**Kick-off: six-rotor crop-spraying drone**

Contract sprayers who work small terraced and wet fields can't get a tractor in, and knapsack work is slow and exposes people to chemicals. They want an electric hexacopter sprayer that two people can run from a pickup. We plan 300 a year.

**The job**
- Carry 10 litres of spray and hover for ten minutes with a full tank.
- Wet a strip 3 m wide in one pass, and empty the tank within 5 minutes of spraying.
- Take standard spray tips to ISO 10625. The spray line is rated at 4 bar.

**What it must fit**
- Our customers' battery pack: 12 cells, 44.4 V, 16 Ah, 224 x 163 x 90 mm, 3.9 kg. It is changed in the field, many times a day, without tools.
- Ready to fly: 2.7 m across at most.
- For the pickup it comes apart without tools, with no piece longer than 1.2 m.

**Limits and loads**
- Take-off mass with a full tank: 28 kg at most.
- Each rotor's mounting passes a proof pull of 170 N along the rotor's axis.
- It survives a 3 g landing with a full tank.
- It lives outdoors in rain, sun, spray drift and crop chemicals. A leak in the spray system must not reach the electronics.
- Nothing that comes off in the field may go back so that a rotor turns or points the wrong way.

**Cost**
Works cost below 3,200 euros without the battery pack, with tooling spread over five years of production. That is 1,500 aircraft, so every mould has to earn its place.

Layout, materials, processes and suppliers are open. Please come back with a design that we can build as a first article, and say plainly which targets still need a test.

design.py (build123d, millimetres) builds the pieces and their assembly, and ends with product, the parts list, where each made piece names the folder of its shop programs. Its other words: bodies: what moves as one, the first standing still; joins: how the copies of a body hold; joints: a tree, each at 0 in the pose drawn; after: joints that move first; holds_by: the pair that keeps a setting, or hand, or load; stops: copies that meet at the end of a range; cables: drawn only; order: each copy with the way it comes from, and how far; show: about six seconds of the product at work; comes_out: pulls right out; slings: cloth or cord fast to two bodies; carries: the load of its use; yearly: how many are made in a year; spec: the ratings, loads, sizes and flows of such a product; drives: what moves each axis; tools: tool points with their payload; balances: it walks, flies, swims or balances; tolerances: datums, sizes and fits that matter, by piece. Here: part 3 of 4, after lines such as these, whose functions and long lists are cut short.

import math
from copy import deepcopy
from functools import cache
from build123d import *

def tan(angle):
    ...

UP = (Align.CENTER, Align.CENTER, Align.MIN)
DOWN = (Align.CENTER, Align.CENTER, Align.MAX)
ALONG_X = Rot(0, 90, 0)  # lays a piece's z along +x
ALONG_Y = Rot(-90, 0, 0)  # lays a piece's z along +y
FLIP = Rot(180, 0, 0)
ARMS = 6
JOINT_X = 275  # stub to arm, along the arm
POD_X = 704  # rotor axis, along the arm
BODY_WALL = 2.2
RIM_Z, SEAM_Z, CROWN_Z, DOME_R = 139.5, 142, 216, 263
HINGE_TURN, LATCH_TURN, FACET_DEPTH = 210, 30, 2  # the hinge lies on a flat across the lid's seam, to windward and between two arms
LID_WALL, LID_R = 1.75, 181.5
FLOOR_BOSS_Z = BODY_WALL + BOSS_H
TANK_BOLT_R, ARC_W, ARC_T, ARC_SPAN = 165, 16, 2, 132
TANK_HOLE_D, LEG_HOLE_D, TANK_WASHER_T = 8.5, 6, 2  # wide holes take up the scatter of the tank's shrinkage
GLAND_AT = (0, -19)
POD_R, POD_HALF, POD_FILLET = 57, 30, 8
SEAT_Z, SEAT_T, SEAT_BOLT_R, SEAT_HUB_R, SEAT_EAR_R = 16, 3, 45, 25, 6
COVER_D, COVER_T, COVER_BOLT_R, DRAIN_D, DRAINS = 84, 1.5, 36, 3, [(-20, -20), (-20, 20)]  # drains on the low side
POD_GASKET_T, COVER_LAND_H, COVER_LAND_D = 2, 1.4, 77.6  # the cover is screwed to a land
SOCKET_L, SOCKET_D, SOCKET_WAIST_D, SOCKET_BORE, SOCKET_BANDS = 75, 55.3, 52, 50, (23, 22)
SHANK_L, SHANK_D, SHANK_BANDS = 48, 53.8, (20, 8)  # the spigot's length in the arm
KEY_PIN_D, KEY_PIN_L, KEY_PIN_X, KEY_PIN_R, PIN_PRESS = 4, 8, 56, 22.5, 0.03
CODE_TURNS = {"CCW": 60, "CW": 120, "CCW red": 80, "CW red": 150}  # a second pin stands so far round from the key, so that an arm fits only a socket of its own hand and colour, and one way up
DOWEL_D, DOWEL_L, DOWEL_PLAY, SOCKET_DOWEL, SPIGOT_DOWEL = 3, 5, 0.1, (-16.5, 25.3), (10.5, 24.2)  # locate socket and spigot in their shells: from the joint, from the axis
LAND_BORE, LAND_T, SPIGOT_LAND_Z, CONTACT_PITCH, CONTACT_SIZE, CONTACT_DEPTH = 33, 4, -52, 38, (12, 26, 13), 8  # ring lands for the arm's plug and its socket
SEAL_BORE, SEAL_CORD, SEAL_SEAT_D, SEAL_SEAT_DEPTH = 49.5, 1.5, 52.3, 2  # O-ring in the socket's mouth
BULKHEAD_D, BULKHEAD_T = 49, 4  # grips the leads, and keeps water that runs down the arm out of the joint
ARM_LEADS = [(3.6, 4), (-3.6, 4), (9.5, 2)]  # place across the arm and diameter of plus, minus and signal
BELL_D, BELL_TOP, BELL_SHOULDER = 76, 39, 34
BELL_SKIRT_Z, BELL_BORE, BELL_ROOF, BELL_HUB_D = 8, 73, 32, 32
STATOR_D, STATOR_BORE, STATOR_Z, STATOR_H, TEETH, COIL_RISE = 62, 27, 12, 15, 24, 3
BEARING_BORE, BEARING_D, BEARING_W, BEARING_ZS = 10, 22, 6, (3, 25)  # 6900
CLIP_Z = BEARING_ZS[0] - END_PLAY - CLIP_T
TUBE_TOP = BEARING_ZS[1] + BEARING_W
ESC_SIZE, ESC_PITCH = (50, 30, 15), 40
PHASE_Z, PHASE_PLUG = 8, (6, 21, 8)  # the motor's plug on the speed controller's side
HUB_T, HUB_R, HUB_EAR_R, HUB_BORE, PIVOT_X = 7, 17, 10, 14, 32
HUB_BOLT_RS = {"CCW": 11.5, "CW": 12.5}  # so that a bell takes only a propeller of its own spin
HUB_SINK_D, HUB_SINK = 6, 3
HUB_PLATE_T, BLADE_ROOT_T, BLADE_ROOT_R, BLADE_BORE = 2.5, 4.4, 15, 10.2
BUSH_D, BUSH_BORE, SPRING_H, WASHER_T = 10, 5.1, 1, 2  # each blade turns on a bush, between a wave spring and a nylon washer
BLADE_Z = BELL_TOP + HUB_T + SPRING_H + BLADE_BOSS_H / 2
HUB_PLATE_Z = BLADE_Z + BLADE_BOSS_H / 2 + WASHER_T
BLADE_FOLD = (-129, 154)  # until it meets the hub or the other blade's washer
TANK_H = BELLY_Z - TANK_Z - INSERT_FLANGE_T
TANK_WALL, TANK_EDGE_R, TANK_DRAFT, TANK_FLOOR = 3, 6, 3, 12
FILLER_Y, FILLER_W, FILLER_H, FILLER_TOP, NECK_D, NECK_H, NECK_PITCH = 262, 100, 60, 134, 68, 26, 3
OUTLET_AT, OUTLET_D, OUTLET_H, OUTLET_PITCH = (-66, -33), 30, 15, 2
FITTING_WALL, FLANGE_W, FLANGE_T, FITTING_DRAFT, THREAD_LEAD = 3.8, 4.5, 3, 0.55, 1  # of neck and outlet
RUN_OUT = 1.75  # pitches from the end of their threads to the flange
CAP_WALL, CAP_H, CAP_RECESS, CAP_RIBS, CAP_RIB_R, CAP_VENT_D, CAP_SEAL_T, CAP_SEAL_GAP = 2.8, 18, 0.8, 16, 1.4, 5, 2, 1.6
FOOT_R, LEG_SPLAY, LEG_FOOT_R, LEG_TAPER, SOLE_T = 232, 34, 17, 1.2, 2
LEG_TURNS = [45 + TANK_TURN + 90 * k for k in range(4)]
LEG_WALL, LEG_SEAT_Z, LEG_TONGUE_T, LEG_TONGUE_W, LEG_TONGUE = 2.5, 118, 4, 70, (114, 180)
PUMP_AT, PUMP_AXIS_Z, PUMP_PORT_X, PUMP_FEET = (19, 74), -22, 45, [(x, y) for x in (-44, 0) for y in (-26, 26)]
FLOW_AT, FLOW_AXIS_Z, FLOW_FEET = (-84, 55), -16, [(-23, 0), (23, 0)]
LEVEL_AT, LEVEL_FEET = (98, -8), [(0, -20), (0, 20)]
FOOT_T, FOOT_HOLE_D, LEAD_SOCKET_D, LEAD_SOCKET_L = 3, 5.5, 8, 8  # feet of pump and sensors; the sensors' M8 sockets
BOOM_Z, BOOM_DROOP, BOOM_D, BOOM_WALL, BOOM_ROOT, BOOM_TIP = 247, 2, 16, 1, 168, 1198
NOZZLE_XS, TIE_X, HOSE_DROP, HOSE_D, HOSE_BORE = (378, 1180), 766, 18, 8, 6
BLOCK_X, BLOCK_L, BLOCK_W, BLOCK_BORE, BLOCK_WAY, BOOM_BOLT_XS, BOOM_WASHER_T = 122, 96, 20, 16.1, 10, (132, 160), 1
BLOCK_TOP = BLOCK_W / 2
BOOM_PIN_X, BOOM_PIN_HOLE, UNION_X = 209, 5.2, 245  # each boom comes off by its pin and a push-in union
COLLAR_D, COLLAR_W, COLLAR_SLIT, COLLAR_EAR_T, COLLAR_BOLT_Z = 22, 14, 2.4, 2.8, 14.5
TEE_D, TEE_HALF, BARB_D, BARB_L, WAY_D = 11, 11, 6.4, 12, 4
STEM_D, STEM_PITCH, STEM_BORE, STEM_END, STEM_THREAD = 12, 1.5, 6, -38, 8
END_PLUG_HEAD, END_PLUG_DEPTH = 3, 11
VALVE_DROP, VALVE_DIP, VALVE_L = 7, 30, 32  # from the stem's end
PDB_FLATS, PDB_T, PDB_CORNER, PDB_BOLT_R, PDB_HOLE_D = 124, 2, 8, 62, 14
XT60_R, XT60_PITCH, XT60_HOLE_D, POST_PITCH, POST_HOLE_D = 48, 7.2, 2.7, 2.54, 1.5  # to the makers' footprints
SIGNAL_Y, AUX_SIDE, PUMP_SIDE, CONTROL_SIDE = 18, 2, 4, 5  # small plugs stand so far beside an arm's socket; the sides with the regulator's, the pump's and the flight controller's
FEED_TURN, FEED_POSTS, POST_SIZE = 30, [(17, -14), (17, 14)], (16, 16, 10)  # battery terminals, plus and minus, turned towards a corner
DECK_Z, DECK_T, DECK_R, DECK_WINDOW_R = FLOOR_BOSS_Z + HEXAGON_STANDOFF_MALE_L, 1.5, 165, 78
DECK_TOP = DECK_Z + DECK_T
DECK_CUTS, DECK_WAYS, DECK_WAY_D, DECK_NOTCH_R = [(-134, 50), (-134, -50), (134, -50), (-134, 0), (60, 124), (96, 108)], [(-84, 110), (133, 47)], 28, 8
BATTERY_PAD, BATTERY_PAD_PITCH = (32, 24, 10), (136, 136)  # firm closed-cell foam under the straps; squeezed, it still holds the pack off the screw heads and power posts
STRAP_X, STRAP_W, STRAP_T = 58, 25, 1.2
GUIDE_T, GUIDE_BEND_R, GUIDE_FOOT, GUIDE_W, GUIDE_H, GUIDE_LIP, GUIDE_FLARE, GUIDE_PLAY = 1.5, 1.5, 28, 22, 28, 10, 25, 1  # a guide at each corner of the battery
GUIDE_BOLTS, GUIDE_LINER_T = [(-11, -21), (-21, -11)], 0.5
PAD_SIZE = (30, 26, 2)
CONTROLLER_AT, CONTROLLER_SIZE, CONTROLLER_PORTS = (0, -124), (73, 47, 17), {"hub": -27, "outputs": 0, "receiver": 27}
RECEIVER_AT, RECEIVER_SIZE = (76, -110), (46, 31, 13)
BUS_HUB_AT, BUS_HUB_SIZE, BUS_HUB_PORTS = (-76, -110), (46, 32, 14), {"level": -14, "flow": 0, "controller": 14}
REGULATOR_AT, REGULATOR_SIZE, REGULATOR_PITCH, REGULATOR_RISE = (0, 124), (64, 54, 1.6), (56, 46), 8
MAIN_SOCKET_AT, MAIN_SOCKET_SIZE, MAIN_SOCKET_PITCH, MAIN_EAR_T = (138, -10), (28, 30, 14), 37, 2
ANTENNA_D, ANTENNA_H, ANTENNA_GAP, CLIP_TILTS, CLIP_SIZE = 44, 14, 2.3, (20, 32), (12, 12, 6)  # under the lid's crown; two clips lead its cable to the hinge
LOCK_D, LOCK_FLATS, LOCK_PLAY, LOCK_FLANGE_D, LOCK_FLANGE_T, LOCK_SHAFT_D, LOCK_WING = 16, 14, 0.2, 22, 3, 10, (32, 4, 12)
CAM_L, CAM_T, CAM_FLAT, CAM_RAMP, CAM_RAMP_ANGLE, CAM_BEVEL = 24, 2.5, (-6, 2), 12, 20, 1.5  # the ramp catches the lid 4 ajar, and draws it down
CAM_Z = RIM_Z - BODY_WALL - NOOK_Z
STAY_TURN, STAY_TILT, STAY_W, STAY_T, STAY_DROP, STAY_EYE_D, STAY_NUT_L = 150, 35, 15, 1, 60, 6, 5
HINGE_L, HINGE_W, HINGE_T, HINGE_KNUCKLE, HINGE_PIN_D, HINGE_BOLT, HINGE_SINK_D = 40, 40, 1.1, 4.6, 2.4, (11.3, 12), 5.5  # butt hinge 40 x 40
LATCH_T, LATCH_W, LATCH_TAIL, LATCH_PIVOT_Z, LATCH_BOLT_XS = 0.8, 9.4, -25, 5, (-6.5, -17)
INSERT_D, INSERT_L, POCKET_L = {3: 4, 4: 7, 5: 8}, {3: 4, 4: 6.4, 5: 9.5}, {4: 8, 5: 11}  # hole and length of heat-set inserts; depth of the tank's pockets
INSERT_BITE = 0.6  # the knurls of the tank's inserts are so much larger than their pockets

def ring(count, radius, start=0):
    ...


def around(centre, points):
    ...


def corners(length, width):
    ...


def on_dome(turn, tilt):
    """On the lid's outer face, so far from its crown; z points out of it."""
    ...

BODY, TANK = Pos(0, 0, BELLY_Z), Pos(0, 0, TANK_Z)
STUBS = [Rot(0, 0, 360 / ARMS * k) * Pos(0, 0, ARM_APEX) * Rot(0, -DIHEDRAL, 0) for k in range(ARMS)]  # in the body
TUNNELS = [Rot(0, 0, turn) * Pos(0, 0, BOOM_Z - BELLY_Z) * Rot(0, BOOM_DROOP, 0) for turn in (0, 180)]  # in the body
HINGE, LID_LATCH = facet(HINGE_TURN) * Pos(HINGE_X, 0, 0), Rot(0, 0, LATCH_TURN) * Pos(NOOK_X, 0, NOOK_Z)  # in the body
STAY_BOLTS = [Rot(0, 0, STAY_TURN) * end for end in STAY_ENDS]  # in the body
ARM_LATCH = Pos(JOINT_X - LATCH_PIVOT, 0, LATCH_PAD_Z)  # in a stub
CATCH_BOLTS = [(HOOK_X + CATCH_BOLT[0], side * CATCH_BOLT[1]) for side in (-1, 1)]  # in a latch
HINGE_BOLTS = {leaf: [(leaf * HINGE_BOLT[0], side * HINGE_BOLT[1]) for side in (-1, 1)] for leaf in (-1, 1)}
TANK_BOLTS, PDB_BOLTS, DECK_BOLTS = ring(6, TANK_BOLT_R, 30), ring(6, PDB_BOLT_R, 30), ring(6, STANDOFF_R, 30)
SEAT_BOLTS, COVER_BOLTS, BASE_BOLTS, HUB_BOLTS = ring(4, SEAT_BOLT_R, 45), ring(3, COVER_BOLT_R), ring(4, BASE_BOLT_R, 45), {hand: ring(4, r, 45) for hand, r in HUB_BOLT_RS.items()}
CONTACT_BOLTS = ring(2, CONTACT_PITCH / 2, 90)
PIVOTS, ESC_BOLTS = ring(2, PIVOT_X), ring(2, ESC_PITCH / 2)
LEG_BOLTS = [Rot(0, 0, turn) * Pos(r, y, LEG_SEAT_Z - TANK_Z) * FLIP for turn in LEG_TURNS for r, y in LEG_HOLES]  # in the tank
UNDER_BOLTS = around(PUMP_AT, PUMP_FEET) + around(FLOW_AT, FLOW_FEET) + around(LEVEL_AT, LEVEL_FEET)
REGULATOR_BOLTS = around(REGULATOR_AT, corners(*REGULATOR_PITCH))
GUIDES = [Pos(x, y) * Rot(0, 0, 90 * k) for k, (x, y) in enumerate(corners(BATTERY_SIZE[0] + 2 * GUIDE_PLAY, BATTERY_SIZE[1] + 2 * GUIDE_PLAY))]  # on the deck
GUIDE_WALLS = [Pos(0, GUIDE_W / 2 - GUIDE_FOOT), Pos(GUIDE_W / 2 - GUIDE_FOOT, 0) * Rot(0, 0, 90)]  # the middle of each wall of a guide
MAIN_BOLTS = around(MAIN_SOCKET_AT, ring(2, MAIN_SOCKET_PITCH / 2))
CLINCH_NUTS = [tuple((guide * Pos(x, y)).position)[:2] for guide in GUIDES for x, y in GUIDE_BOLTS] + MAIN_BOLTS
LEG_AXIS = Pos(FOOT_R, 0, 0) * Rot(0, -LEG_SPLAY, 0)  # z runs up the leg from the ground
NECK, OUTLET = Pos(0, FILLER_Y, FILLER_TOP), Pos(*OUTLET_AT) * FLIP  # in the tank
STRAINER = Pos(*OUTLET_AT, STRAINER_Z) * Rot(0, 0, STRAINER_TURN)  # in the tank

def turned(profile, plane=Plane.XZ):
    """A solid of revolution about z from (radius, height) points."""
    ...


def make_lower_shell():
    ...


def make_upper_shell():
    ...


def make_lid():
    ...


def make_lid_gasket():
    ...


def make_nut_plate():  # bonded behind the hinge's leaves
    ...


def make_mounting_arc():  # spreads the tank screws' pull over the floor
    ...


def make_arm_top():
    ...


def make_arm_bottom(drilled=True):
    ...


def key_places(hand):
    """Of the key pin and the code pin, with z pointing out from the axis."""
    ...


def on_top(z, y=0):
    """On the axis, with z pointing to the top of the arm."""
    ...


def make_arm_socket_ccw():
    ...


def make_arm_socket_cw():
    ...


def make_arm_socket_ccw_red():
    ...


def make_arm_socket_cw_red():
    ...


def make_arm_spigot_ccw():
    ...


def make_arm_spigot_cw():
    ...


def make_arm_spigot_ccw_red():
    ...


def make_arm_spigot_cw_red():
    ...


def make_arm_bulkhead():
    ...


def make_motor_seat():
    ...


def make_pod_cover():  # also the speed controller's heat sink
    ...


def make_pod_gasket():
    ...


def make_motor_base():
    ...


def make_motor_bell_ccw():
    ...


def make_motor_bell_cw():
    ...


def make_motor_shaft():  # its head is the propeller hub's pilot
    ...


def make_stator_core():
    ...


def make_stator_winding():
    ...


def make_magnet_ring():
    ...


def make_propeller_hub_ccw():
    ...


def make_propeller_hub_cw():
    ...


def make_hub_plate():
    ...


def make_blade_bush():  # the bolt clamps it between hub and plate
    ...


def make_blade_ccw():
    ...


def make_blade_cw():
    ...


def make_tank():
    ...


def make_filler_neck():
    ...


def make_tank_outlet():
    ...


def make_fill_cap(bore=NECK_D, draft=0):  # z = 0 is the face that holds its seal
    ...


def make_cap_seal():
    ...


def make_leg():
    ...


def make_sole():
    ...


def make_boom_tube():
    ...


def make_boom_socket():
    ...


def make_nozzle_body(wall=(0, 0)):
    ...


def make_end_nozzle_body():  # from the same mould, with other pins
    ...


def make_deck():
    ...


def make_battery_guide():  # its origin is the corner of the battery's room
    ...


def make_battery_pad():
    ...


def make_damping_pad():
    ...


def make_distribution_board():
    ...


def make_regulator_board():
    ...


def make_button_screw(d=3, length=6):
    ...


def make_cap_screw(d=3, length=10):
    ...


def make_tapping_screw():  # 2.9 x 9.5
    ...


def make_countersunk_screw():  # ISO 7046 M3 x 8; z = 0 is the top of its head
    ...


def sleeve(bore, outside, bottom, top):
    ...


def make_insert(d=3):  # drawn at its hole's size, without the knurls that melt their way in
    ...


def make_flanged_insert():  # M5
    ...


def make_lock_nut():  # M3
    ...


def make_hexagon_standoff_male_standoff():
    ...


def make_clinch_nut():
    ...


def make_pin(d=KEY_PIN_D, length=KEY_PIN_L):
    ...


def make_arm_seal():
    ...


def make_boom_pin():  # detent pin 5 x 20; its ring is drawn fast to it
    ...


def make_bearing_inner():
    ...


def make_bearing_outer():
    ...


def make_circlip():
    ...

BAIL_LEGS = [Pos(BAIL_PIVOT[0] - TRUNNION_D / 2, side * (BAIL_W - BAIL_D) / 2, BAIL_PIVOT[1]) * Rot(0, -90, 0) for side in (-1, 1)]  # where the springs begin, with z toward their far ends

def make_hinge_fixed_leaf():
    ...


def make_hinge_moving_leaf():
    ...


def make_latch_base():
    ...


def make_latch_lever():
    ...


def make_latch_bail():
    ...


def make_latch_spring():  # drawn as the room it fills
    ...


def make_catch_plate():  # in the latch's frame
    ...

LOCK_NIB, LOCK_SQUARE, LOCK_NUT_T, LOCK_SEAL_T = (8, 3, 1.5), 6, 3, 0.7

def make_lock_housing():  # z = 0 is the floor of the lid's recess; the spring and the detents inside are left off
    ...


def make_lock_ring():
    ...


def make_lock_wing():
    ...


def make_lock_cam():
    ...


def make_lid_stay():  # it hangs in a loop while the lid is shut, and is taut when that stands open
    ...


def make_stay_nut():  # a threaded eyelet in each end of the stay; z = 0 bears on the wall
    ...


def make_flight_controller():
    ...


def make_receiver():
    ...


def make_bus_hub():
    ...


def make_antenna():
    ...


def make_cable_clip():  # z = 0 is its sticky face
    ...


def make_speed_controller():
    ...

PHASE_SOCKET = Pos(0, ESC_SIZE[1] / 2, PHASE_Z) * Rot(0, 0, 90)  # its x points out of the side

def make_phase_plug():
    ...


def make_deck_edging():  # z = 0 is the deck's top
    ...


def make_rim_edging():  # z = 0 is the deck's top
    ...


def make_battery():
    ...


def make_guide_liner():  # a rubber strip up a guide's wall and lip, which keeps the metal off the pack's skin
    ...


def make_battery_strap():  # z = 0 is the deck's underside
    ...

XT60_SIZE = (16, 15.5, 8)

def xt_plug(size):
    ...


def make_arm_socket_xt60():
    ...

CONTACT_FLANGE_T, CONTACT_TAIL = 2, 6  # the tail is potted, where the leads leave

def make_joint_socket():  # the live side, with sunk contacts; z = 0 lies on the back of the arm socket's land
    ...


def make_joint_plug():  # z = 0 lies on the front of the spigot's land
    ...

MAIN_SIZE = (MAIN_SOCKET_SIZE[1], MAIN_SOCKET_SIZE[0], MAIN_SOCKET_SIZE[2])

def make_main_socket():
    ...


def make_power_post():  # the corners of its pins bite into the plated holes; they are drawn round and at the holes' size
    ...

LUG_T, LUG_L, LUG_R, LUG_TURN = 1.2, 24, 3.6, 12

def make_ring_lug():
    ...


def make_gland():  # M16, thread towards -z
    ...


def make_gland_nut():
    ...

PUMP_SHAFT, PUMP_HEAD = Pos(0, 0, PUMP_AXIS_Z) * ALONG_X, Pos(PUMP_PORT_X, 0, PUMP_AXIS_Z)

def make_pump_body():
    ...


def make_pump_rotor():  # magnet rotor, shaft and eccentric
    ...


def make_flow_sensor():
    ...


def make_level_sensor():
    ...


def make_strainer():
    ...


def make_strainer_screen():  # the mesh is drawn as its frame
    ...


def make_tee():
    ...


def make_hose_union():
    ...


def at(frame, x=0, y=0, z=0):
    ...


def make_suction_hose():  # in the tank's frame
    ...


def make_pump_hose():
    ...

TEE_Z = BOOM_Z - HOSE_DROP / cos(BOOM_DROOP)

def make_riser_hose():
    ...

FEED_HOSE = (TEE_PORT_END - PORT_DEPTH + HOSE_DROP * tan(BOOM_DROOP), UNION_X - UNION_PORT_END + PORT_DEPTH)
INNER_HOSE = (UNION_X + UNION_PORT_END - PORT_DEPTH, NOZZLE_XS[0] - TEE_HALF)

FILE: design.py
OUTER_HOSE = (NOZZLE_XS[0] + TEE_HALF, NOZZLE_XS[1] - TEE_HALF)


def make_end_plug():  # z = 0 is the tube's end
    bore = BOOM_D / 2 - BOOM_WALL
    with BuildPart() as plug:
        Cylinder(BOOM_D / 2, END_PLUG_HEAD, align=UP)
        fillet(plug.edges().group_by(Axis.Z)[-1], 1.2)
        Cylinder(bore - 1.2, END_PLUG_DEPTH, align=DOWN)
        with Locations(*[(0, 0, -2.4 * k) for k in range(1, 5)]):  # ribs, which bend as it is knocked in
            Cylinder(bore + 0.3, 0.9, align=UP)
        Cylinder(bore - 2.4, END_PLUG_DEPTH, align=DOWN, mode=Mode.SUBTRACT)
    return plug.part


def make_vent_valve():  # lets air into the tank and no liquid out; z = 0 is the cap's top
    # its slit is drawn open
    r, wall = CAP_VENT_D / 2, CAP_RECESS - CAP_WALL
    return turned([(1.5, 1), (r + 1.5, 1), (r + 1.5, 0), (r, 0), (r, wall), (r + 0.7, wall), (r - 0.3, wall - 2), (0.8, wall - 7), (0.3, wall - 7), (1.5, wall - 2)])


def make_ear_clamp():
    with BuildPart() as clamp:
        with BuildSketch():
            Circle(HOSE_D / 2 + 0.5)
            with Locations((HOSE_D / 2 + 1, 0)):
                Rectangle(2.4, 4)
            Circle(HOSE_D / 2, mode=Mode.SUBTRACT)
        extrude(amount=2.5, both=True)
    return clamp.part


def make_hose_tie():
    with BuildPart() as tie:
        with BuildSketch(Plane.YZ):
            for grow, mode in ((1.4, Mode.ADD), (0, Mode.SUBTRACT)):
                big, small = BOOM_D / 2 + grow, HOSE_D / 2 + grow
                lean = (big - small) / HOSE_DROP
                side = math.sqrt(1 - lean * lean)
                with BuildSketch(mode=mode):
                    Circle(big)
                    with Locations((0, -HOSE_DROP)):
                        Circle(small)
                    Polygon(*[(way * r * side, z - r * lean) for way, r, z in ((1, big, 0), (-1, big, 0), (-1, small, -HOSE_DROP), (1, small, -HOSE_DROP))], align=None)
        extrude(amount=2.4, both=True)
        with Locations((0, 0, BOOM_D / 2 + 0.5)):
            Box(8, 7, 5, align=UP)
    return tie.part


def make_drip_valve():  # z = 0 is the end of the nozzle body's stem; the way through is drawn open
    r = STEM_D / 2
    with BuildPart() as valve:
        add(turned([(r, STEM_THREAD), (r + 2, STEM_THREAD), (r + 2, -1), (r + 0.5, -3), (r + 0.5, STEM_THREAD + 3 - VALVE_L), (r, STEM_THREAD + 2 - VALVE_L), (r, -VALVE_L), (0, -VALVE_L), (0, 0), (r, 0)]))
        with Locations(Pos(0, 0, -VALVE_DROP) * Rot(0, 90 + VALVE_DIP, 0)):  # diaphragm housing with its ribbed cap
            add(turned([(0, 0), (r - 0.5, 0), (r + 1, 8), (r + 1, 17), (9, 17), (9, 35), (7, 37), (0, 37)]))
            with Locations((0, 0, 21)):
                with PolarLocations(9, 10):
                    Cylinder(1, 13, align=UP)
        Cylinder(WAY_D / 2, VALVE_L, align=DOWN, mode=Mode.SUBTRACT)
    return valve.part


def make_spray_tip():  # z = 0 is the end of the valve
    with BuildPart() as tip:
        add(turned([(0.6, -15), (4.5, -15), (6, -9), (9.5, -8), (10.5, -6), (10.5, STEM_THREAD - 1), (9.5, STEM_THREAD), (STEM_D / 2, STEM_THREAD), (STEM_D / 2, 0), (2, 0), (2, -11), (0.6, -12.5)]))
        with Locations((0, 0, -15)):  # the slot that spreads the fan along the boom
            Box(12, 1.3, 3, mode=Mode.SUBTRACT)
    return tip.part


# ---- Places of the copies
ROOTS = [BODY * stub for stub in STUBS]
JOINTS = [root * Pos(JOINT_X, 0, 0) * ALONG_X for root in ROOTS]
HANDS = ["CCW", "CW"] * (ARMS // 2)
JOINT_SOCKETS, JOINT_PLUGS = [[joint * Pos(0, 0, z) for joint in JOINTS] for z in (-SOCKET_L, SPIGOT_LAND_Z)]
LATCHES = [root * ARM_LATCH for root in ROOTS]
PODS = [root * Pos(POD_X, 0, 0) for root in ROOTS]
MOTORS = [pod * Pos(0, 0, SEAT_Z) for pod in PODS]
BLADES = [[rotor * Rot(0, 0, turn) * Pos(PIVOT_X, 0, BLADE_Z) for turn in (0, 180)] for rotor in MOTORS]
COVERS = [pod * Pos(0, 0, -POD_HALF - COVER_LAND_H) for pod in PODS]  # their inner faces
BOOMS = [BODY * place for place in TUNNELS]
NOZZLES = [boom * Pos(x, 0, 0) for boom in BOOMS for x in NOZZLE_XS]
LEGS = [Rot(0, 0, turn) for turn in LEG_TURNS]
PDB, DECK = BODY * Pos(0, 0, FLOOR_BOSS_Z), BODY * Pos(0, 0, DECK_TOP)  # underside of the one, top of the other
OUTPUTS = [PDB * Rot(0, 0, 360 / ARMS * k) * Pos(PDB_FLATS / 2, 0, PDB_T) for k in range(ARMS)]
POSTS = [PDB * Rot(0, 0, FEED_TURN) * Pos(x, y, PDB_T) for x, y in FEED_POSTS]
LUGS = [post * Pos(0, 0, POST_SIZE[2] + LUG_T) * Rot(0, 0, turn) * FLIP for post, turn in zip(POSTS, (LUG_TURN, -LUG_TURN))]
MAIN = DECK * Pos(*MAIN_SOCKET_AT) * Rot(0, 0, -90) * Pos(MAIN_SIZE[0] / 2, 0, 0)
REGULATOR = DECK * Pos(*REGULATOR_AT, REGULATOR_RISE - DECK_T)
ANTENNA = BODY * Pos(0, 0, CROWN_Z - LID_WALL - ANTENNA_GAP - ANTENNA_H)
CLIPS = [BODY * on_dome(HINGE_TURN, tilt) * Pos(0, 0, -LID_WALL - 0.1) for tilt in CLIP_TILTS]
CONTROLLER, RECEIVER, BUS_HUB = [DECK * Pos(*place, PAD_SIZE[2]) for place in (CONTROLLER_AT, RECEIVER_AT, BUS_HUB_AT)]
DAMPING_PADS = [DECK * Pos(*place) for place in (*around(CONTROLLER_AT, ring(2, 18)), RECEIVER_AT, BUS_HUB_AT)] + [ANTENNA * Pos(0, 0, ANTENNA_H)]
UNDERSIDE = TANK * Pos(0, 0, TANK_FLOOR)
PUMP, FLOW, LEVEL = [UNDERSIDE * Pos(*place) for place in (PUMP_AT, FLOW_AT, LEVEL_AT)]
CAP = TANK * NECK * Pos(0, 0, NECK_H + CAP_SEAL_GAP)
LID_HINGE, LOCK = BODY * HINGE, BODY * LID_LATCH
STAY_HEADS = [BODY * place for place in STAY_BOLTS]
NUT_PLATES = [LID_HINGE * Pos(-HINGE_BOLT[0], 0, -BODY_WALL), LID_HINGE * Pos(HINGE_BOLT[0], 0, -LID_WALL)]
WHITE_ARMS = 4
CODES = [hand if k < WHITE_ARMS else f"{hand} red" for k, hand in enumerate(HANDS)]  # of the arms' joints


def spread(frames, points, z=0, turn=Location()):
    return [frame * Pos(x, y, z) * turn for frame in frames for x, y in points]


def copies(places, piece):
    return [place * piece for place in places]


if __name__ == "__main__":
    arm_top, arm_bottom, tapping_screw = make_arm_top(), make_arm_bottom(), make_tapping_screw()
    hose_line = Pos(0, 0, -HOSE_DROP) * ALONG_X
    assembly = Compound(children=[
        BODY * make_lower_shell(),  # Lower shell-1
        BODY * make_upper_shell(),  # Upper shell-1
        *copies(spread([BODY], PDB_BOLTS + DECK_BOLTS, FLOOR_BOSS_Z), make_insert(3)),  # Floor insert
        *copies([BODY * Rot(0, 0, turn) * Pos(0, 0, BODY_WALL) for turn in (0, 180)], make_mounting_arc()),  # Mounting arc
        BODY * Pos(*GLAND_AT) * FLIP * make_gland(),  # Gland-1
        BODY * Pos(*GLAND_AT, BODY_WALL) * make_gland_nut(),  # Gland nut-1
        BODY * make_lid(),  # Lid-1
        BODY * Pos(0, 0, RIM_Z) * make_lid_gasket(),  # Lid gasket-1
        LID_HINGE * make_hinge_fixed_leaf(),  # Hinge fixed leaf-1
        LID_HINGE * make_hinge_moving_leaf(),  # Hinge moving leaf-1
        *copies(spread([LID_HINGE], HINGE_BOLTS[-1] + HINGE_BOLTS[1], HINGE_T), make_countersunk_screw()),  # Hinge screw, nylon patch
        *copies([place * FLIP for place in NUT_PLATES], make_nut_plate()),  # Nut plate
        LOCK * make_lock_housing(),  # Lid latch housing-1
        LOCK * sleeve(LOCK_D, LOCK_FLANGE_D, 0, LOCK_SEAL_T),  # Lid latch seal-1
        LOCK * Pos(0, 0, -LID_WALL) * FLIP * make_lock_ring(),  # Lid latch nut-1
        LOCK * make_lock_wing(),  # Lid latch wing-1
        LOCK * make_lock_cam(),  # Lid latch cam-1
        LOCK * Pos(0, 0, CAM_Z - CAM_T) * FLIP * sleeve(4.3, 12, 0, 1),  # Cam washer-1
        LOCK * Pos(0, 0, CAM_Z - CAM_T - 1) * FLIP * make_button_screw(4, 8),  # Cam screw, thread lock-1
        BODY * Rot(0, 0, STAY_TURN) * make_lid_stay(),  # Lid stay-1
        *copies([head * Pos(0, 0, -wall) * FLIP for head, wall in zip(STAY_HEADS, (BODY_WALL, LID_WALL))], make_stay_nut()),  # Stay nut
        *copies(STAY_HEADS, make_button_screw(3, 6)),  # Stay screw, nylon patch
        *copies(JOINTS[0:WHITE_ARMS:2], make_arm_socket_ccw()),  # Arm socket CCW
        *copies(JOINTS[1:WHITE_ARMS:2], make_arm_socket_cw()),  # Arm socket CW
        JOINTS[4] * make_arm_socket_ccw_red(),  # Arm socket CCW red-1
        JOINTS[5] * make_arm_socket_cw_red(),  # Arm socket CW red-1
        *copies([joint * place * Pos(0, 0, KEY_PIN_R) for joint, code in zip(JOINTS, CODES) for place in key_places(code)], make_pin()),  # Key pin
        *copies([joint * on_top(z) * Pos(0, 0, r) for joint in JOINTS for z, r in (SOCKET_DOWEL, SPIGOT_DOWEL)], make_pin(DOWEL_D, DOWEL_L)),  # Shell dowel
        *copies(JOINTS[0:WHITE_ARMS:2], make_arm_spigot_ccw()),  # Arm spigot CCW
        *copies(JOINTS[1:WHITE_ARMS:2], make_arm_spigot_cw()),  # Arm spigot CW
        JOINTS[4] * make_arm_spigot_ccw_red(),  # Arm spigot CCW red-1
        JOINTS[5] * make_arm_spigot_cw_red(),  # Arm spigot CW red-1
        *copies([joint * Pos(0, 0, -SEAL_SEAT_DEPTH / 2) for joint in JOINTS], make_arm_seal()),  # Arm O-ring
        *copies(JOINT_SOCKETS, make_joint_socket()),  # Joint socket
        *copies(JOINT_PLUGS, make_joint_plug()),  # Joint plug
        *copies(spread(JOINT_SOCKETS, CONTACT_BOLTS, -CONTACT_FLANGE_T, FLIP), make_button_screw(3, 6)),  # Joint socket screw, thread lock
        *copies(spread(JOINT_PLUGS, CONTACT_BOLTS, -CONTACT_FLANGE_T, FLIP), make_button_screw(3, 6)),  # Joint plug screw, thread lock

        *copies([joint * Pos(0, 0, SHANK_L - BULKHEAD_T) for joint in JOINTS], make_arm_bulkhead()),  # Arm bulkhead
        *copies(PODS[:WHITE_ARMS], arm_top),  # Arm top
        *copies(PODS[:WHITE_ARMS], arm_bottom),  # Arm bottom
        *copies(PODS[WHITE_ARMS:], arm_top),  # Red arm top
        *copies(PODS[WHITE_ARMS:], arm_bottom),  # Red arm bottom
        *copies(LATCHES, make_latch_base()),  # Latch base
        *copies(LATCHES, make_latch_lever()),  # Latch lever
        *copies(LATCHES, make_latch_bail()),  # Latch bail
        *copies([latch * leg for latch in LATCHES for leg in BAIL_LEGS], make_latch_spring()),  # Latch spring
        *copies(LATCHES, make_catch_plate()),  # Catch plate
        *copies(spread(LATCHES, [(x, 0) for x in LATCH_BOLT_XS], LATCH_T), make_button_screw(2.5, 6)),  # Latch screw, thread lock
        *copies(spread(LATCHES, CATCH_BOLTS, LATCH_T), make_button_screw(2.5, 8)),  # Catch screw, thread lock
        *copies([motor * Pos(0, 0, -SEAT_T) for motor in MOTORS], make_motor_seat()),  # Motor seat
        *copies(spread(MOTORS, SEAT_BOLTS, -SEAT_T, FLIP), tapping_screw),  # Seat screw
        *copies([cover * Pos(0, 0, -COVER_T) for cover in COVERS], make_pod_cover()),  # Pod cover
        *copies(COVERS, make_pod_gasket()),  # Pod gasket
        *copies(spread(COVERS, COVER_BOLTS, -COVER_T, FLIP), tapping_screw),  # Cover screw
        *copies(COVERS, make_speed_controller()),  # Speed controller
        *copies(spread(COVERS, ESC_BOLTS, -COVER_T, FLIP), make_button_screw(3, 6)),  # Speed controller screw, thread lock
        *copies([cover * PHASE_SOCKET for cover in COVERS], make_phase_plug()),  # Motor plug
        *copies(MOTORS, make_motor_base()),  # Motor base
        *copies(spread(MOTORS, BASE_BOLTS, -SEAT_T, FLIP), make_button_screw(4, 8)),  # Motor screw, thread lock
        *copies(MOTORS, make_stator_core()),  # Stator core
        *copies(MOTORS, make_stator_winding()),  # Stator winding
        *copies([motor * Pos(0, 0, z) for motor in MOTORS for z in BEARING_ZS], make_bearing_outer()),  # Bearing outer ring
        *copies([motor * Pos(0, 0, z) for motor in MOTORS for z in BEARING_ZS], make_bearing_inner()),  # Bearing inner ring
        *copies(MOTORS[0::2], make_motor_bell_ccw()),  # Motor bell CCW
        *copies(MOTORS[1::2], make_motor_bell_cw()),  # Motor bell CW
        *copies(MOTORS, make_motor_shaft()),  # Motor shaft
        *copies(MOTORS, make_magnet_ring()),  # Magnet ring
        *copies(MOTORS, sleeve(BEARING_BORE + 0.1, 14, TUBE_TOP, BELL_ROOF)),  # Shim ring
        *copies([rotor * Pos(0, 0, CLIP_Z) for rotor in MOTORS], make_circlip()),  # Circlip
        *copies([rotor * Pos(0, 0, BELL_TOP) for rotor in MOTORS[0::2]], make_propeller_hub_ccw()),  # Propeller hub CCW
        *copies([rotor * Pos(0, 0, BELL_TOP) for rotor in MOTORS[1::2]], make_propeller_hub_cw()),  # Propeller hub CW
        *copies([place for rotor, hand in zip(MOTORS, HANDS) for place in spread([rotor], HUB_BOLTS[hand], BELL_TOP + HUB_T - HUB_SINK)], make_cap_screw(3, 10)),  # Hub screw, thread lock
        *copies([place for pair in BLADES[0::2] for place in pair], make_blade_ccw()),  # Propeller blade CCW
        *copies([place for pair in BLADES[1::2] for place in pair], make_blade_cw()),  # Propeller blade CW
        *copies(spread(MOTORS, PIVOTS, HUB_PLATE_Z), make_blade_bush()),  # Blade bush
        *copies(spread(MOTORS, PIVOTS, BELL_TOP + HUB_T), sleeve(10.4, 18, 0, SPRING_H)),  # Blade wave spring
        *copies(spread(MOTORS, PIVOTS, HUB_PLATE_Z - WASHER_T), sleeve(10.5, 20, 0, WASHER_T)),  # Blade washer
        *copies([rotor * Pos(0, 0, HUB_PLATE_Z) for rotor in MOTORS], make_hub_plate()),  # Hub plate
        *copies(spread(MOTORS, PIVOTS, HUB_PLATE_Z + HUB_PLATE_T), make_button_screw(5, 22)),  # Blade bolt, thread lock
        TANK * make_tank(),  # Tank-1
        TANK * NECK * make_filler_neck(),  # Filler neck-1
        TANK * OUTLET * make_tank_outlet(),  # Tank outlet-1
        *copies(spread([TANK], TANK_BOLTS, TANK_H), make_flanged_insert()),  # Flanged insert
        *copies([TANK * place for place in LEG_BOLTS], make_insert(5)),  # Tank insert M5
        *copies(spread([UNDERSIDE], UNDER_BOLTS, 0, FLIP), make_insert(4)),  # Tank insert M4
        *copies(spread([BODY], TANK_BOLTS, BODY_WALL + ARC_T), sleeve(5.3, 15, 0, TANK_WASHER_T)),  # Tank washer
        *copies(spread([BODY], TANK_BOLTS, BODY_WALL + ARC_T + TANK_WASHER_T), make_button_screw(5, 14)),  # Tank screw, thread lock
        CAP * make_fill_cap(),  # Fill cap-1
        CAP * make_cap_seal(),  # Cap seal-1
        CAP * Pos(0, 0, CAP_WALL) * make_vent_valve(),  # Vent valve-1
        *copies([leg * LEG_AXIS for leg in LEGS], make_leg()),  # Leg
        *copies([leg * Pos(FOOT_R - SOLE_T * tan(LEG_SPLAY), 0, 0) for leg in LEGS], make_sole()),  # Sole
        *copies([TANK * place * Pos(0, 0, LEG_TONGUE_T) for place in LEG_BOLTS], make_button_screw(5, 12)),  # Leg screw, thread lock
        PUMP * make_pump_body(),  # Pump body-1
        PUMP * PUMP_SHAFT * make_pump_rotor(),  # Pump rotor-1
        FLOW * make_flow_sensor(),  # Flow sensor-1
        LEVEL * make_level_sensor(),  # Level sensor-1
        *copies(spread([UNDERSIDE], UNDER_BOLTS, -FOOT_T, FLIP), make_button_screw(4, 8)),  # Pump and sensor screw, thread lock
        TANK * STRAINER * make_strainer(),  # Strainer-1
        TANK * STRAINER * ALONG_X * make_strainer_screen(),  # Strainer screen-1
        TANK * make_suction_hose(),  # Suction hose-1
        UNDERSIDE * make_pump_hose(),  # Pump hose-1
        UNDERSIDE * make_riser_hose(),  # Riser hose-1
        Pos(0, 0, TEE_Z) * make_tee(),  # Tee-1
        *copies([boom * Pos(BLOCK_X, 0, 0) for boom in BOOMS], make_boom_socket()),  # Boom socket
        *copies([boom * Pos(BOOM_ROOT, 0, 0) for boom in BOOMS], make_boom_tube()),  # Boom tube
        *copies([boom * Pos(BOOM_TIP, 0, 0) * ALONG_X for boom in BOOMS], make_end_plug()),  # Boom end plug
        *copies([boom * Pos(BOOM_PIN_X, BLOCK_W / 2, 0) * ALONG_Y for boom in BOOMS], make_boom_pin()),  # Boom pin
        *copies(spread(BOOMS, [(x, 0) for x in BOOM_BOLT_XS], BLOCK_TOP + BODY_WALL), sleeve(4.3, 12, 0, BOOM_WASHER_T)),  # Boom washer
        *copies(spread(BOOMS, [(x, 0) for x in BOOM_BOLT_XS], BLOCK_TOP + BODY_WALL + BOOM_WASHER_T), make_button_screw(4, 10)),  # Boom screw, thread lock
        *copies([boom * hose_line for boom in BOOMS], sleeve(HOSE_BORE, HOSE_D, *FEED_HOSE)),  # Feed hose
        *copies([boom * hose_line * Pos(0, 0, UNION_X) for boom in BOOMS], make_hose_union()),  # Hose union
        *copies([boom * hose_line for boom in BOOMS], sleeve(HOSE_BORE, HOSE_D, *INNER_HOSE)),  # Inner boom hose
        *copies([boom * hose_line for boom in BOOMS], sleeve(HOSE_BORE, HOSE_D, *OUTER_HOSE)),  # Outer boom hose
        *copies([boom * Pos(TIE_X, 0, 0) for boom in BOOMS], make_hose_tie()),  # Hose tie
        *copies(NOZZLES[0::2], make_nozzle_body()),  # Nozzle body
        *copies(NOZZLES[1::2], make_end_nozzle_body()),  # End nozzle body
        *copies([nozzle * Pos(0, -COLLAR_SLIT / 2 - COLLAR_EAR_T, COLLAR_BOLT_Z) * Rot(90, 0, 0) for nozzle in NOZZLES], make_button_screw(3, 12)),  # Collar screw
        *copies([nozzle * Pos(0, COLLAR_SLIT / 2 + COLLAR_EAR_T, COLLAR_BOLT_Z) * ALONG_Y for nozzle in NOZZLES], make_lock_nut()),  # Collar nut
        *copies([nozzle * Pos(0, 0, STEM_END) for nozzle in NOZZLES], make_drip_valve()),  # Anti-drip valve
        *copies([nozzle * Pos(0, 0, STEM_END - VALVE_L) for nozzle in NOZZLES], make_spray_tip()),  # Spray tip
        *copies([boom * hose_line * Pos(0, 0, x) for boom in BOOMS for x in (INNER_HOSE[1] - 4, OUTER_HOSE[0] + 4, OUTER_HOSE[1] - 4)], make_ear_clamp()),  # Ear clamp
        PDB * make_distribution_board(),  # Distribution board-1
        *copies(spread([PDB], PDB_BOLTS, PDB_T), make_button_screw(3, 6)),  # Distribution board screw, thread lock
        *copies(OUTPUTS, make_arm_socket_xt60()),  # Arm socket XT60
        *copies(OUTPUTS, xt_plug(XT60_SIZE)),  # Arm plug XT60
        *copies(POSTS, make_power_post()),  # Power post
        *copies(LUGS, make_ring_lug()),  # Ring lug
        *copies([post * Pos(0, 0, POST_SIZE[2] + LUG_T) for post in POSTS], make_button_screw(8, 8)),  # Post screw, thread lock
        *copies(spread([BODY], DECK_BOLTS, FLOOR_BOSS_Z), make_hexagon_standoff_male_standoff()),  # Deck standoff
        DECK * Pos(0, 0, -DECK_T) * make_deck(),  # Deck-1
        *copies(spread([DECK], DECK_BOLTS), make_button_screw(3, 6)),  # Deck screw, thread lock
        *copies(spread([DECK], DECK_WAYS), make_deck_edging()),  # Deck edging
        *copies([DECK * Rot(0, 0, 360 / ARMS * k) for k in range(ARMS)], make_rim_edging()),  # Rim edging
        *copies(spread([DECK], CLINCH_NUTS, -DECK_T, FLIP), make_clinch_nut()),  # Clinch nut
        *copies(spread([DECK], REGULATOR_BOLTS, -DECK_T), sleeve(3, 4.2, 0, REGULATOR_RISE)),  # Regulator standoff
        REGULATOR * make_regulator_board(),  # Regulator board-1
        *copies(spread([REGULATOR], corners(*REGULATOR_PITCH), REGULATOR_SIZE[2]), make_button_screw(3, 6)),  # Regulator screw, thread lock
        *copies([DECK * guide for guide in GUIDES], make_battery_guide()),  # Battery guide
        *copies([DECK * guide * wall for guide in GUIDES for wall in GUIDE_WALLS], make_guide_liner()),  # Guide liner
        MAIN * make_main_socket(),  # Battery socket-1
        *copies(spread([DECK * guide for guide in GUIDES], GUIDE_BOLTS, GUIDE_T) + spread([DECK], MAIN_BOLTS, MAIN_EAR_T), make_button_screw(3, 6)),  # Fitting screw, thread lock
        *copies(DAMPING_PADS, make_damping_pad()),  # Damping pad
        CONTROLLER * make_flight_controller(),  # Flight controller-1
        RECEIVER * make_receiver(),  # Receiver-1
        BUS_HUB * make_bus_hub(),  # Bus hub-1
        ANTENNA * make_antenna(),  # Satellite antenna-1
        *copies(CLIPS, make_cable_clip()),  # Cable clip
        *copies(spread([DECK], corners(*BATTERY_PAD_PITCH)), make_battery_pad()),  # Battery pad
        DECK * Pos(0, 0, BATTERY_PAD[2]) * make_battery(),  # Battery-1
        *copies(spread([DECK], ring(2, STRAP_X), -DECK_T), make_battery_strap()),  # Battery strap
        MAIN * xt_plug(MAIN_SIZE),  # Battery plug-1
    ])


# ---- The product
def made(folder, material, finish, **more):
    return {"folder": folder, "material": material, "finish": finish, **more}


def unit(name, material, finish, grams, **more):
    return {"bought": name, "material": material, "finish": finish, "grams": grams, **more}


def stainless(name):
    return {"bought": name, "material": "stainless steel 304", "finish": "stainless steel"}


def hose(outside, bore, length):
    return unit(f"polyurethane hose {outside} x {bore}, {length:.0f} long, 8 bar", "TPU", "#eee9cf plastic", round((outside**2 - bore**2) * length / 1060, 1), flexible=True, tube=outside)


def heat_set(d):
    return f"heat-set insert M{d} x {INSERT_L[d]} for polyethylene, knurled and grooved, {INSERT_D[d] + INSERT_BITE} across, for a hole of {INSERT_D[d]}"


def thread(male, d, pitch, start, end):
    return {"male": male, "d": d, "pitch": pitch, "from": list(start), "to": list(end)}


def way(frame, x=0, y=0, z=0):
    return tuple(Vector(at(frame, x, y, z)) - frame.position)


def names(piece, count, k=0):
    """The k-th set of so many copies."""
    return [f"{piece}-{k * count + n + 1}" for n in range(count)]


def put(things, direction, travel):
    return {"put": [things] if isinstance(things, str) else things, "from": direction, "travel": travel}


def group(name, first, *steps):
    return {"group": name, "steps": [{"put": [first] if isinstance(first, str) else first}, *steps]}


def laid(copy, how="threaded"):
    return {"put": [copy], "in_place": how}


def shell_of(k, half):
    return f"Arm {half}-{k + 1}" if k < WHITE_ARMS else f"Red arm {half}-{k + 1 - WHITE_ARMS}"


def handed(piece, k):
    return f"{piece} {HANDS[k]}-{k // 2 + 1}"


def coded(piece, k):
    return f"{piece} {CODES[k]}-{CODES[:k + 1].count(CODES[k])}"


def blades_of(k):
    return names(f"Propeller blade {HANDS[k]}", 2, k // 2)


def rotor_copies(k):
    singles = ["Motor shaft", "Magnet ring", "Shim ring", "Circlip", "Hub plate"]
    return ([handed("Motor bell", k), handed("Propeller hub", k)] + [f"{piece}-{k + 1}" for piece in singles] + names("Bearing inner ring", 2, k) + names("Hub screw, thread lock", 4, k)
            + [copy for piece in ("Blade bush", "Blade wave spring", "Blade washer", "Blade bolt, thread lock") for copy in names(piece, 2, k)])


def blade_joints(k):
    """The blades fold about their bushes; wave springs hold them with 0.1 N m until the rotor throws them out."""
    fold = [-angle for angle in BLADE_FOLD[::-1]] if k % 2 else list(BLADE_FOLD)
    return [{"name": f"blade {2 * k + j + 1}", "type": "hinge", "on": f"rotor {k + 1}", "moves": f"blade {2 * k + j + 1}", "at": at(place), "axis": way(place, z=1), "range": fold,
             "holds_by": [names("Blade wave spring", 2, k)[j], blades_of(k)[j]]} for j, place in enumerate(BLADES[k])]


def arm_joins(k):
    n, socket, spigot, bell = k + 1, coded("Arm socket", k), coded("Arm spigot", k), handed("Motor bell", k)
    return [*[[pin, socket, "press"] for pin in names("Key pin", 2, k)], *[[dowel, tube, "press"] for dowel, tube in zip(names("Shell dowel", 2, k), (socket, spigot))],
            [socket, "Lower shell-1", "glue"], [socket, "Upper shell-1", "glue"],
            [shell_of(k, "top"), shell_of(k, "bottom"), "glue"], *[[spigot, shell_of(k, half), "glue"] for half in ("top", "bottom")],
            [f"Stator core-{n}", f"Motor base-{n}", "glue"], [f"Magnet ring-{n}", bell, "glue"], [f"Motor shaft-{n}", bell, "press"],
            # the upper bearing's outer ring is bonded with retaining compound; the other rings are light presses
            *[[copy, f"Motor base-{n}", how] for copy, how in zip(names("Bearing outer ring", 2, k), ("press", "glue"))],
            *[[copy, f"Motor shaft-{n}", "press"] for copy in names("Bearing inner ring", 2, k)],
            [f"Arm bulkhead-{n}", spigot, "press"], [f"Motor plug-{n}", f"Speed controller-{n}", "press"],
            [f"Circlip-{n}", f"Motor shaft-{n}", "snap"], [f"Arm socket XT60-{n}", "Distribution board-1", "solder"], [f"Arm plug XT60-{n}", f"Arm socket XT60-{n}", "press"]]


def boom_joins(k):
    n = k + 1
    tube, inner, outer, union = f"Boom tube-{n}", f"Nozzle body-{n}", f"End nozzle body-{n}", f"Hose union-{n}"
    runs = [f"Inner boom hose-{n}", f"Outer boom hose-{n}", f"Outer boom hose-{n}"]
    return [[f"Boom pin-{n}", f"Boom socket-{n}", "snap"], [inner, tube, "clamp"], [outer, tube, "clamp"], [f"Hose tie-{n}", tube, "tie"], [f"Boom end plug-{n}", tube, "press"],
            [f"Feed hose-{n}", "Tee-1", "press"], [f"Feed hose-{n}", union, "press"], [runs[0], union, "press"],
            *[[run, body, "press"] for run, body in zip(runs, (inner, inner, outer))], *[[clamp, run, "crimp"] for clamp, run in zip(names("Ear clamp", 3, k), runs)]]


def socket_group(k):
    n, joint = k + 1, JOINTS[k]
    pins = [put(pin, way(joint * place, z=1), 10) for pin, place in zip(names("Key pin", 2, k), key_places(CODES[k]))]
    return group(f"socket {n}", coded("Arm socket", k), *pins, put(names("Shell dowel", 2, k)[0], way(joint, x=-1), 10), put(f"Joint socket-{n}", way(joint, z=-1), 25),
                 put(names("Joint socket screw, thread lock", 2, k), way(joint, z=-1), 10))


def arm_order(k):
    """Motor and arm, built aside, then plugged in and latched."""
    n, pod = k + 1, PODS[k]
    up, down, out, back = way(pod, z=1), way(pod, z=-1), way(pod, x=1), way(pod, x=-1)
    lower_bearing, upper_bearing = map(list, zip(names("Bearing outer ring", 2, k), names("Bearing inner ring", 2, k)))
    # No press works through the balls: a sleeve drives the upper bearing's inner ring onto the shaft, whose head lies on the anvil;
    # then the shaft is pressed into the lower inner ring, which stands on a hollow anvil, while the upper bearing slides into its seat.
    return [group(f"bell {n}", handed("Motor bell", k), put(f"Motor shaft-{n}", up, 45), put(f"Shim ring-{n}", down, 35), put(upper_bearing, down, 35), put(f"Magnet ring-{n}", down, 25)),
            group(f"motor {n}", f"Motor base-{n}", put(lower_bearing, down, 15), put([f"Stator core-{n}", f"Stator winding-{n}"], up, 25),
                  put(f"@bell {n}", up, 40), put(f"Circlip-{n}", down, 8)),
            group(f"cover {n}", f"Pod cover-{n}", put(f"Speed controller-{n}", up, 5), put(names("Speed controller screw, thread lock", 2, k), down, 10), put(f"Pod gasket-{n}", up, 25),
                  put(f"Motor plug-{n}", way(pod, y=1), 8)),  # on leads long enough to be plugged in outside the pod
            group(f"spigot {n}", coded("Arm spigot", k), put(names("Shell dowel", 2, k)[1], up, 10), put(f"Joint plug-{n}", back, 30), put(names("Joint plug screw, thread lock", 2, k), back, 25),
                  put(f"Arm bulkhead-{n}", out, 10), put(f"Arm O-ring-{n}", back, 75)),
            group(f"arm {n}", shell_of(k, "top"), put(f"Motor seat-{n}", down, 25), put(names("Seat screw", 4, k), down, 25), put(f"@spigot {n}", down, 35),
                  put(shell_of(k, "bottom"), down, 35), put(f"Catch plate-{n}", up, 5), put(names("Catch screw, thread lock", 2, k), up, 12), put(f"@motor {n}", up, 25),
                  put(names("Motor screw, thread lock", 4, k), down, 55), put(f"@cover {n}", down, 25), put(names("Cover screw", 3, k), down, 12)),
            put(f"@arm {n}", out, 75), {"put": [f"Latch {part}-{n}" for part in ("base", "lever", "bail")] + names("Latch spring", 2, k), "path": [way(pod, x=1.8), way(pod, z=12)]},
            put(names("Latch screw, thread lock", 2, k), up, 18)]


def propeller_order(k):
    """A propeller, built aside, then screwed on through the holes in its plate."""
    n, up = k + 1, way(PODS[k], z=1)
    stack = [names("Blade bush", 2, k), names("Blade wave spring", 2, k), blades_of(k), names("Blade washer", 2, k), f"Hub plate-{n}", names("Blade bolt, thread lock", 2, k)]
    return [group(f"propeller {n}", handed("Propeller hub", k), *[put(things, up, 20) for things in stack]),
            put(f"@propeller {n}", up, 20), put(names("Hub screw, thread lock", 4, k), up, 35)]


def boom_order(k):
    """A boom with its nozzles and hoses, built aside, then pushed into socket and union and pinned."""
    n, boom = k + 1, BOOMS[k]
    out, down, nozzles, steps = way(boom, x=1), way(boom, z=-1), [], []
    for j, body, x in zip((2 * k + 1, 2 * k + 2), ("Nozzle body", "End nozzle body"), NOZZLE_XS):
        nozzles += [group(f"nozzle {j}", f"{body}-{n}", put(f"Anti-drip valve-{j}", down, 12), put(f"Spray tip-{j}", down, 12))]
        steps += [put(f"@nozzle {j}", out, BOOM_TIP - x + 25), put(f"Collar screw-{j}", way(boom, y=-1), 15), put(f"Collar nut-{j}", way(boom, y=1), 10)]
    # each ear clamp is slid on its hose first and pinched last
    hoses = [laid(f"Inner boom hose-{n}"), laid(f"Outer boom hose-{n}"), *[laid(clamp, "opened") for clamp in names("Ear clamp", 3, k)], laid(f"Hose tie-{n}", "tied")]
    return [*nozzles, group(f"boom {n}", f"Boom tube-{n}", *steps, put(f"Boom end plug-{n}", out, 15), *hoses), put(f"@boom {n}", out, 60), put(f"Boom pin-{n}", way(boom, y=1), 30)]


def cable(d, finish, *points, on_lid=0):
    """points: (frame, x, y, z), with a direction in that frame where it matters; so many of the first move with the lid."""
    return {"d": d, "finish": finish,
            "through": [["lid" if n < on_lid else "frame", at(frame, *rest[:3]), *[way(frame, *heading) for heading in rest[3:]]] for n, (frame, *rest) in enumerate(points)]}


X, Y, Z, BACK_X, BACK_Y, BACK_Z = (1, 0, 0), (0, 1, 0), (0, 0, 1), (-1, 0, 0), (0, -1, 0), (0, 0, -1)
RED, BLACK, GREY = "#c0281e silicone", "black silicone", "grey plastic"


def arm_cables(k):
    """From the board to the joint's socket; from its plug to the pod, in waves that let the cover down by 55; and three quarters round the pod to the motor."""
    sector, pod, cover, runs = BODY * Rot(0, 0, 360 / ARMS * k), PODS[k], COVERS[k], []
    starts = [(XT60_SIZE[0], side * XT60_PITCH / 2, XT60_SIZE[2] / 2) for side in (1, -1)] + [(-1, SIGNAL_Y, 2.2)]
    for (y, d), start, colour in zip(ARM_LEADS, starts, (RED, BLACK, "white plastic")):
        waves = [(pod, -345 + 45 * n, y, 14 * (-1) ** (n + 1), X) for n in range(7)]
        runs += [cable(d, colour, (OUTPUTS[k], *start, X), (sector, 122, y, 18.5, X), (sector, 162, y, 18.5, X), (sector, 177, y, 33, Z), (sector, 177, y, 47, Z), (JOINT_SOCKETS[k], 0, y, -CONTACT_TAIL, Z)),
                 cable(d, colour, (JOINT_PLUGS[k], 0, y, CONTACT_TAIL, Z), (JOINTS[k], 0, y, SHANK_L, Z), *waves, (cover, -ESC_SIZE[0] / 2, y, 9, X))]
    for side in (-1, 0, 1):
        r = 41 + 3.5 * side
        coil = [(pod * Rot(0, 0, turn), r, 0, -6, Y) for turn in (135, 180, 225, 270)]
        runs += [cable(3, BLACK, (cover * PHASE_SOCKET, PHASE_PLUG[0], -4 * side, 0, X), (pod * Rot(0, 0, 104), r - 1, 0, -14), *coil, (pod * Rot(0, 0, 320), r - 4, 0, -5),
                       (MOTORS[k], 27.5, 4 * side, -4, Z), (MOTORS[k], 27.5, 4 * side, STATOR_Z - COIL_RISE, Z))]
    return runs


def from_gland(x, y):
    """Up the tank's well and through the gland."""
    x, y = GLAND_AT[0] + x, GLAND_AT[1] + y
    return [(TANK, x, y, 45, Z), (BODY, x, y, -26, Z), (BODY, x, y, 7, Z)]


WHITE, NATURAL, CRIMSON, DARK = "#f6f6f4 paint", "#e6e8e6 plastic", "#e0123f paint", "#33363d anodised aluminium"
LATCH = "sprung toggle latch 40 x 19 with safety catch, stainless, two springs of 23 N/mm, 12.5 free, 200 N"
HINGE_UNIT = "butt hinge 40 x 40 x 1.1, stainless steel, 2 screws a leaf, 4 kg a pair"
LID_LATCH_UNIT = "quarter-turn cam latch M16 with wing knob, sprung detents and stops at both ends, sealed, grip 9.7, 200 N"
JOINT_UNIT = "blind-mate connector with flange, 2 poles of 45 A, 60 A peak, and 2 signal poles"
STAY_UNIT = "webbing lid stay 15 x 1, with an M3 threaded eyelet at each end, 500 N"
MOTOR_KIT = "frameless brushless outrunner motor 6215, 24 slots, 28 poles, 170 KV, 44.4 V, 45 A, varnished, sensorless"
PUMP_UNIT = "diaphragm pump with brushless motor and driver, 44.4 V 30 W, 75 W peak, 50.4 V at most, 3 l/min, with bypass valve that opens at 4 bar, M12 socket"
STRAINER_UNIT = "tank outlet strainer, 50 mesh, M30 x 2 union nut with seal, 10 mm push-in port"
NOZZLE_NUT = thread(False, STEM_D, STEM_PITCH, (0, 0, STEM_THREAD), (0, 0, 0))
NOZZLE_STEM = thread(True, STEM_D, STEM_PITCH, (0, 0, STEM_END), (0, 0, STEM_END + STEM_THREAD + 2))
ALL = range(ARMS)
TANK_INSERTS = names("Flanged insert", len(TANK_BOLTS)) + names("Tank insert M5", len(LEG_BOLTS)) + names("Tank insert M4", len(UNDER_BOLTS))
PROOF_LOAD = 170  # newtons at a motor seat, about twice a rotor's peak thrust of 88

product = {
    "name": "Agricultural spraying hexacopter drone",
    "yearly": 300,
    "pieces": {
        "Lower shell": made("lower_shell", "PA6-GF30", WHITE),
        "Upper shell": made("upper_shell", "PA6-GF30", WHITE),
        "Lid": made("lid", "ASA", "#f6f6f4 plastic"),
        "Lid gasket": made("lid_gasket", "foam", "light grey foam"),
        "Nut plate": made("nut_plate", "stainless steel 304", "stainless steel"),
        "Mounting arc": made("mounting_arc", "aluminium 6061-T6", DARK),
        "Arm top": made("arm_top", "PA6-GF30", WHITE),
        "Arm bottom": made("arm_bottom", "PA6-GF30", WHITE),
        "Red arm top": made("arm_top", "PA6-GF30", CRIMSON),
        "Red arm bottom": made("arm_bottom", "PA6-GF30", CRIMSON),
        **{f"Arm socket {code}": made(f"arm_socket_{code.lower().replace(' ', '_')}", "aluminium 6061-T6", "anodised aluminium") for code in CODE_TURNS},
        **{f"Arm spigot {code}": made(f"arm_spigot_{code.lower().replace(' ', '_')}", "aluminium 6061-T6", DARK) for code in CODE_TURNS},
        "Arm bulkhead": made("arm_bulkhead", "foam", "black foam"),
        "Motor seat": made("motor_seat", "aluminium 6061-T6", DARK),
        "Pod cover": made("pod_cover", "aluminium 6061-T6", "anodised aluminium"),
        "Pod gasket": made("pod_gasket", "foam", "light grey foam"),
        "Motor base": made("motor_base", "aluminium 6061-T6", DARK),
        **{f"Motor bell {hand}": made(f"motor_bell_{hand.lower()}", "aluminium 6061-T6", DARK) for hand in HUB_BOLT_RS},
        "Motor shaft": made("motor_shaft", "stainless steel 303", "stainless steel"),
        **{f"Propeller hub {hand}": made(f"propeller_hub_{hand.lower()}", "aluminium 6061-T6", "anodised aluminium") for hand in HUB_BOLT_RS},
        "Hub plate": made("hub_plate", "aluminium 6061-T6", "anodised aluminium"),
        "Blade bush": made("blade_bush", "stainless steel 303", "stainless steel"),
        "Propeller blade CCW": made("blade_ccw", "PA6-GF30", "#5c6066 plastic"),
        "Propeller blade CW": made("blade_cw", "PA6-GF30", "#5c6066 plastic"),
        "Tank": made("tank", "HDPE", NATURAL),  # tank, fittings and cap in UV-stabilised grades
        "Filler neck": made("filler_neck", "HDPE", NATURAL, threads=[thread(True, NECK_D, NECK_PITCH, (0, 0, NECK_H), (0, 0, FLANGE_T + RUN_OUT * NECK_PITCH))]),
        "Tank outlet": made("tank_outlet", "HDPE", NATURAL, threads=[thread(True, OUTLET_D, OUTLET_PITCH, (0, 0, OUTLET_H), (0, 0, FLANGE_T + RUN_OUT * OUTLET_PITCH))]),
        "Fill cap": made("fill_cap", "PP", NATURAL, threads=[thread(False, NECK_D, NECK_PITCH, (0, 0, -CAP_H), (0, 0, 0))]),
        "Cap seal": made("cap_seal", "rubber EPDM", "black rubber"),
        "Leg": made("leg", "PA6-GF30", WHITE),
        "Sole": made("sole", "rubber EPDM", "light grey rubber"),
        "Boom tube": made("boom_tube", "aluminium 6061-T6", "black anodised aluminium"),
        "Boom socket": made("boom_socket", "aluminium 6061-T6", "black anodised aluminium"),
        "Nozzle body": made("nozzle_body", "acetal (POM)", "black plastic", threads=[NOZZLE_STEM]),
        "End nozzle body": made("end_nozzle_body", "acetal (POM)", "black plastic", threads=[NOZZLE_STEM]),
        "Deck": made("deck", "aluminium 6061-T6", "black anodised aluminium"),
        "Battery guide": made("battery_guide", "aluminium 5052-H32", "black anodised aluminium"),
        "Battery pad": made("battery_pad", "foam", "black foam"),
        "Damping pad": made("damping_pad", "foam", "grey foam"),
        "Distribution board": made("distribution_board", "FR4", "black"),
        "Regulator board": made("regulator_board", "FR4", "green"),
        "Stator core": unit(MOTOR_KIT, "electrical steel M270-35A", "#4d7a5a paint", 95),
        "Stator winding": unit(MOTOR_KIT, "copper", "copper", 55),
        "Magnet ring": unit(MOTOR_KIT, "steel and NdFeB", "nickel", 80),
        "Bearing outer ring": {"bought": "BEARING 6900"},
        "Bearing inner ring": {"bought": "BEARING 6900"},
        "Shim ring": unit("shim ring 10 x 14 x 1", "stainless steel 304", "stainless steel", 0.6),
        "Circlip": unit("shaft circlip DIN 471 10 x 1, groove 9.6 x 1.1", "stainless spring steel 301", "stainless steel", 0.4, flexible=True),
        "Blade washer": {"bought": "NYLON M10"},
        "Blade wave spring": unit("wave spring washer 10.4 x 18 x 0.3, 1.9 free, 30 N at 1.0", "stainless spring steel 301", "stainless steel", 0.4, flexible=True),  # drawn as the room it fills
        "Motor plug": unit("sealed three-pole motor plug IP67, 45 A, 60 A peak", "PA6", "black plastic", 4),
        "Joint socket": unit(JOINT_UNIT + ", socket", "PA6", "black plastic", 12),
        "Joint plug": unit(JOINT_UNIT + ", plug", "PA6", "black plastic", 8),
        "Arm O-ring": {"bought": f"ORING {SEAL_BORE}x{SEAL_CORD}", "material": "rubber FKM", "finish": "black rubber"},
        "Speed controller": unit("brushless speed controller 12S 50.4 V 60 A, 80 A peak, sensorless, potted, with sealed motor socket", "aluminium and epoxy", "black anodised aluminium", 55,
                                 threads=[thread(False, 3, 0.5, (x, y, 0), (x, y, 6)) for x, y in ESC_BOLTS]),
        "Hinge fixed leaf": unit(HINGE_UNIT, "stainless steel 304", WHITE, 9.7),
        "Hinge moving leaf": unit(HINGE_UNIT, "stainless steel 304", WHITE, 7.6),
        "Latch base": unit(LATCH, "stainless steel 304", "stainless steel", 2),
        "Latch lever": unit(LATCH, "stainless steel 304", "stainless steel", 3.2),
        "Latch bail": unit(LATCH, "stainless steel 304", "stainless steel", 1.8),
        "Latch spring": unit(LATCH, "stainless spring steel 301", "stainless steel", 0.4),
        "Catch plate": unit("catch plate for toggle latch 40, 15 wide, stainless, 250 N", "stainless steel 304", "stainless steel", 1.1),
        "Lid latch housing": unit(LID_LATCH_UNIT, "PA6-GF30", NATURAL, 3, threads=[thread(True, LOCK_D, 1, (0, 0, 0), (0, 0, CAM_Z))]),
        "Lid latch seal": unit(LID_LATCH_UNIT, "rubber EPDM", "light grey rubber", 0.2),

        "Lid latch nut": unit(LID_LATCH_UNIT, "stainless steel 304", "stainless steel", 3.4, threads=[thread(False, LOCK_D, 1, (0, 0, 0), (0, 0, LOCK_NUT_T))]),
        "Lid latch wing": unit(LID_LATCH_UNIT, "PA6-GF30", NATURAL, 5, threads=[thread(False, 4, 0.7, (0, 0, CAM_Z - CAM_T), (0, 0, CAM_Z - CAM_T + 10))]),
        "Lid latch cam": unit(LID_LATCH_UNIT, "stainless steel 304", "stainless steel", 11),
        "Lid stay": unit(STAY_UNIT, "fabric", "black fabric", 3, flexible=True),
        "Stay nut": unit(STAY_UNIT, "stainless steel 304", "stainless steel", 0.8, threads=[thread(False, 3, 0.5, (0, 0, 0), (0, 0, STAY_NUT_L))]),
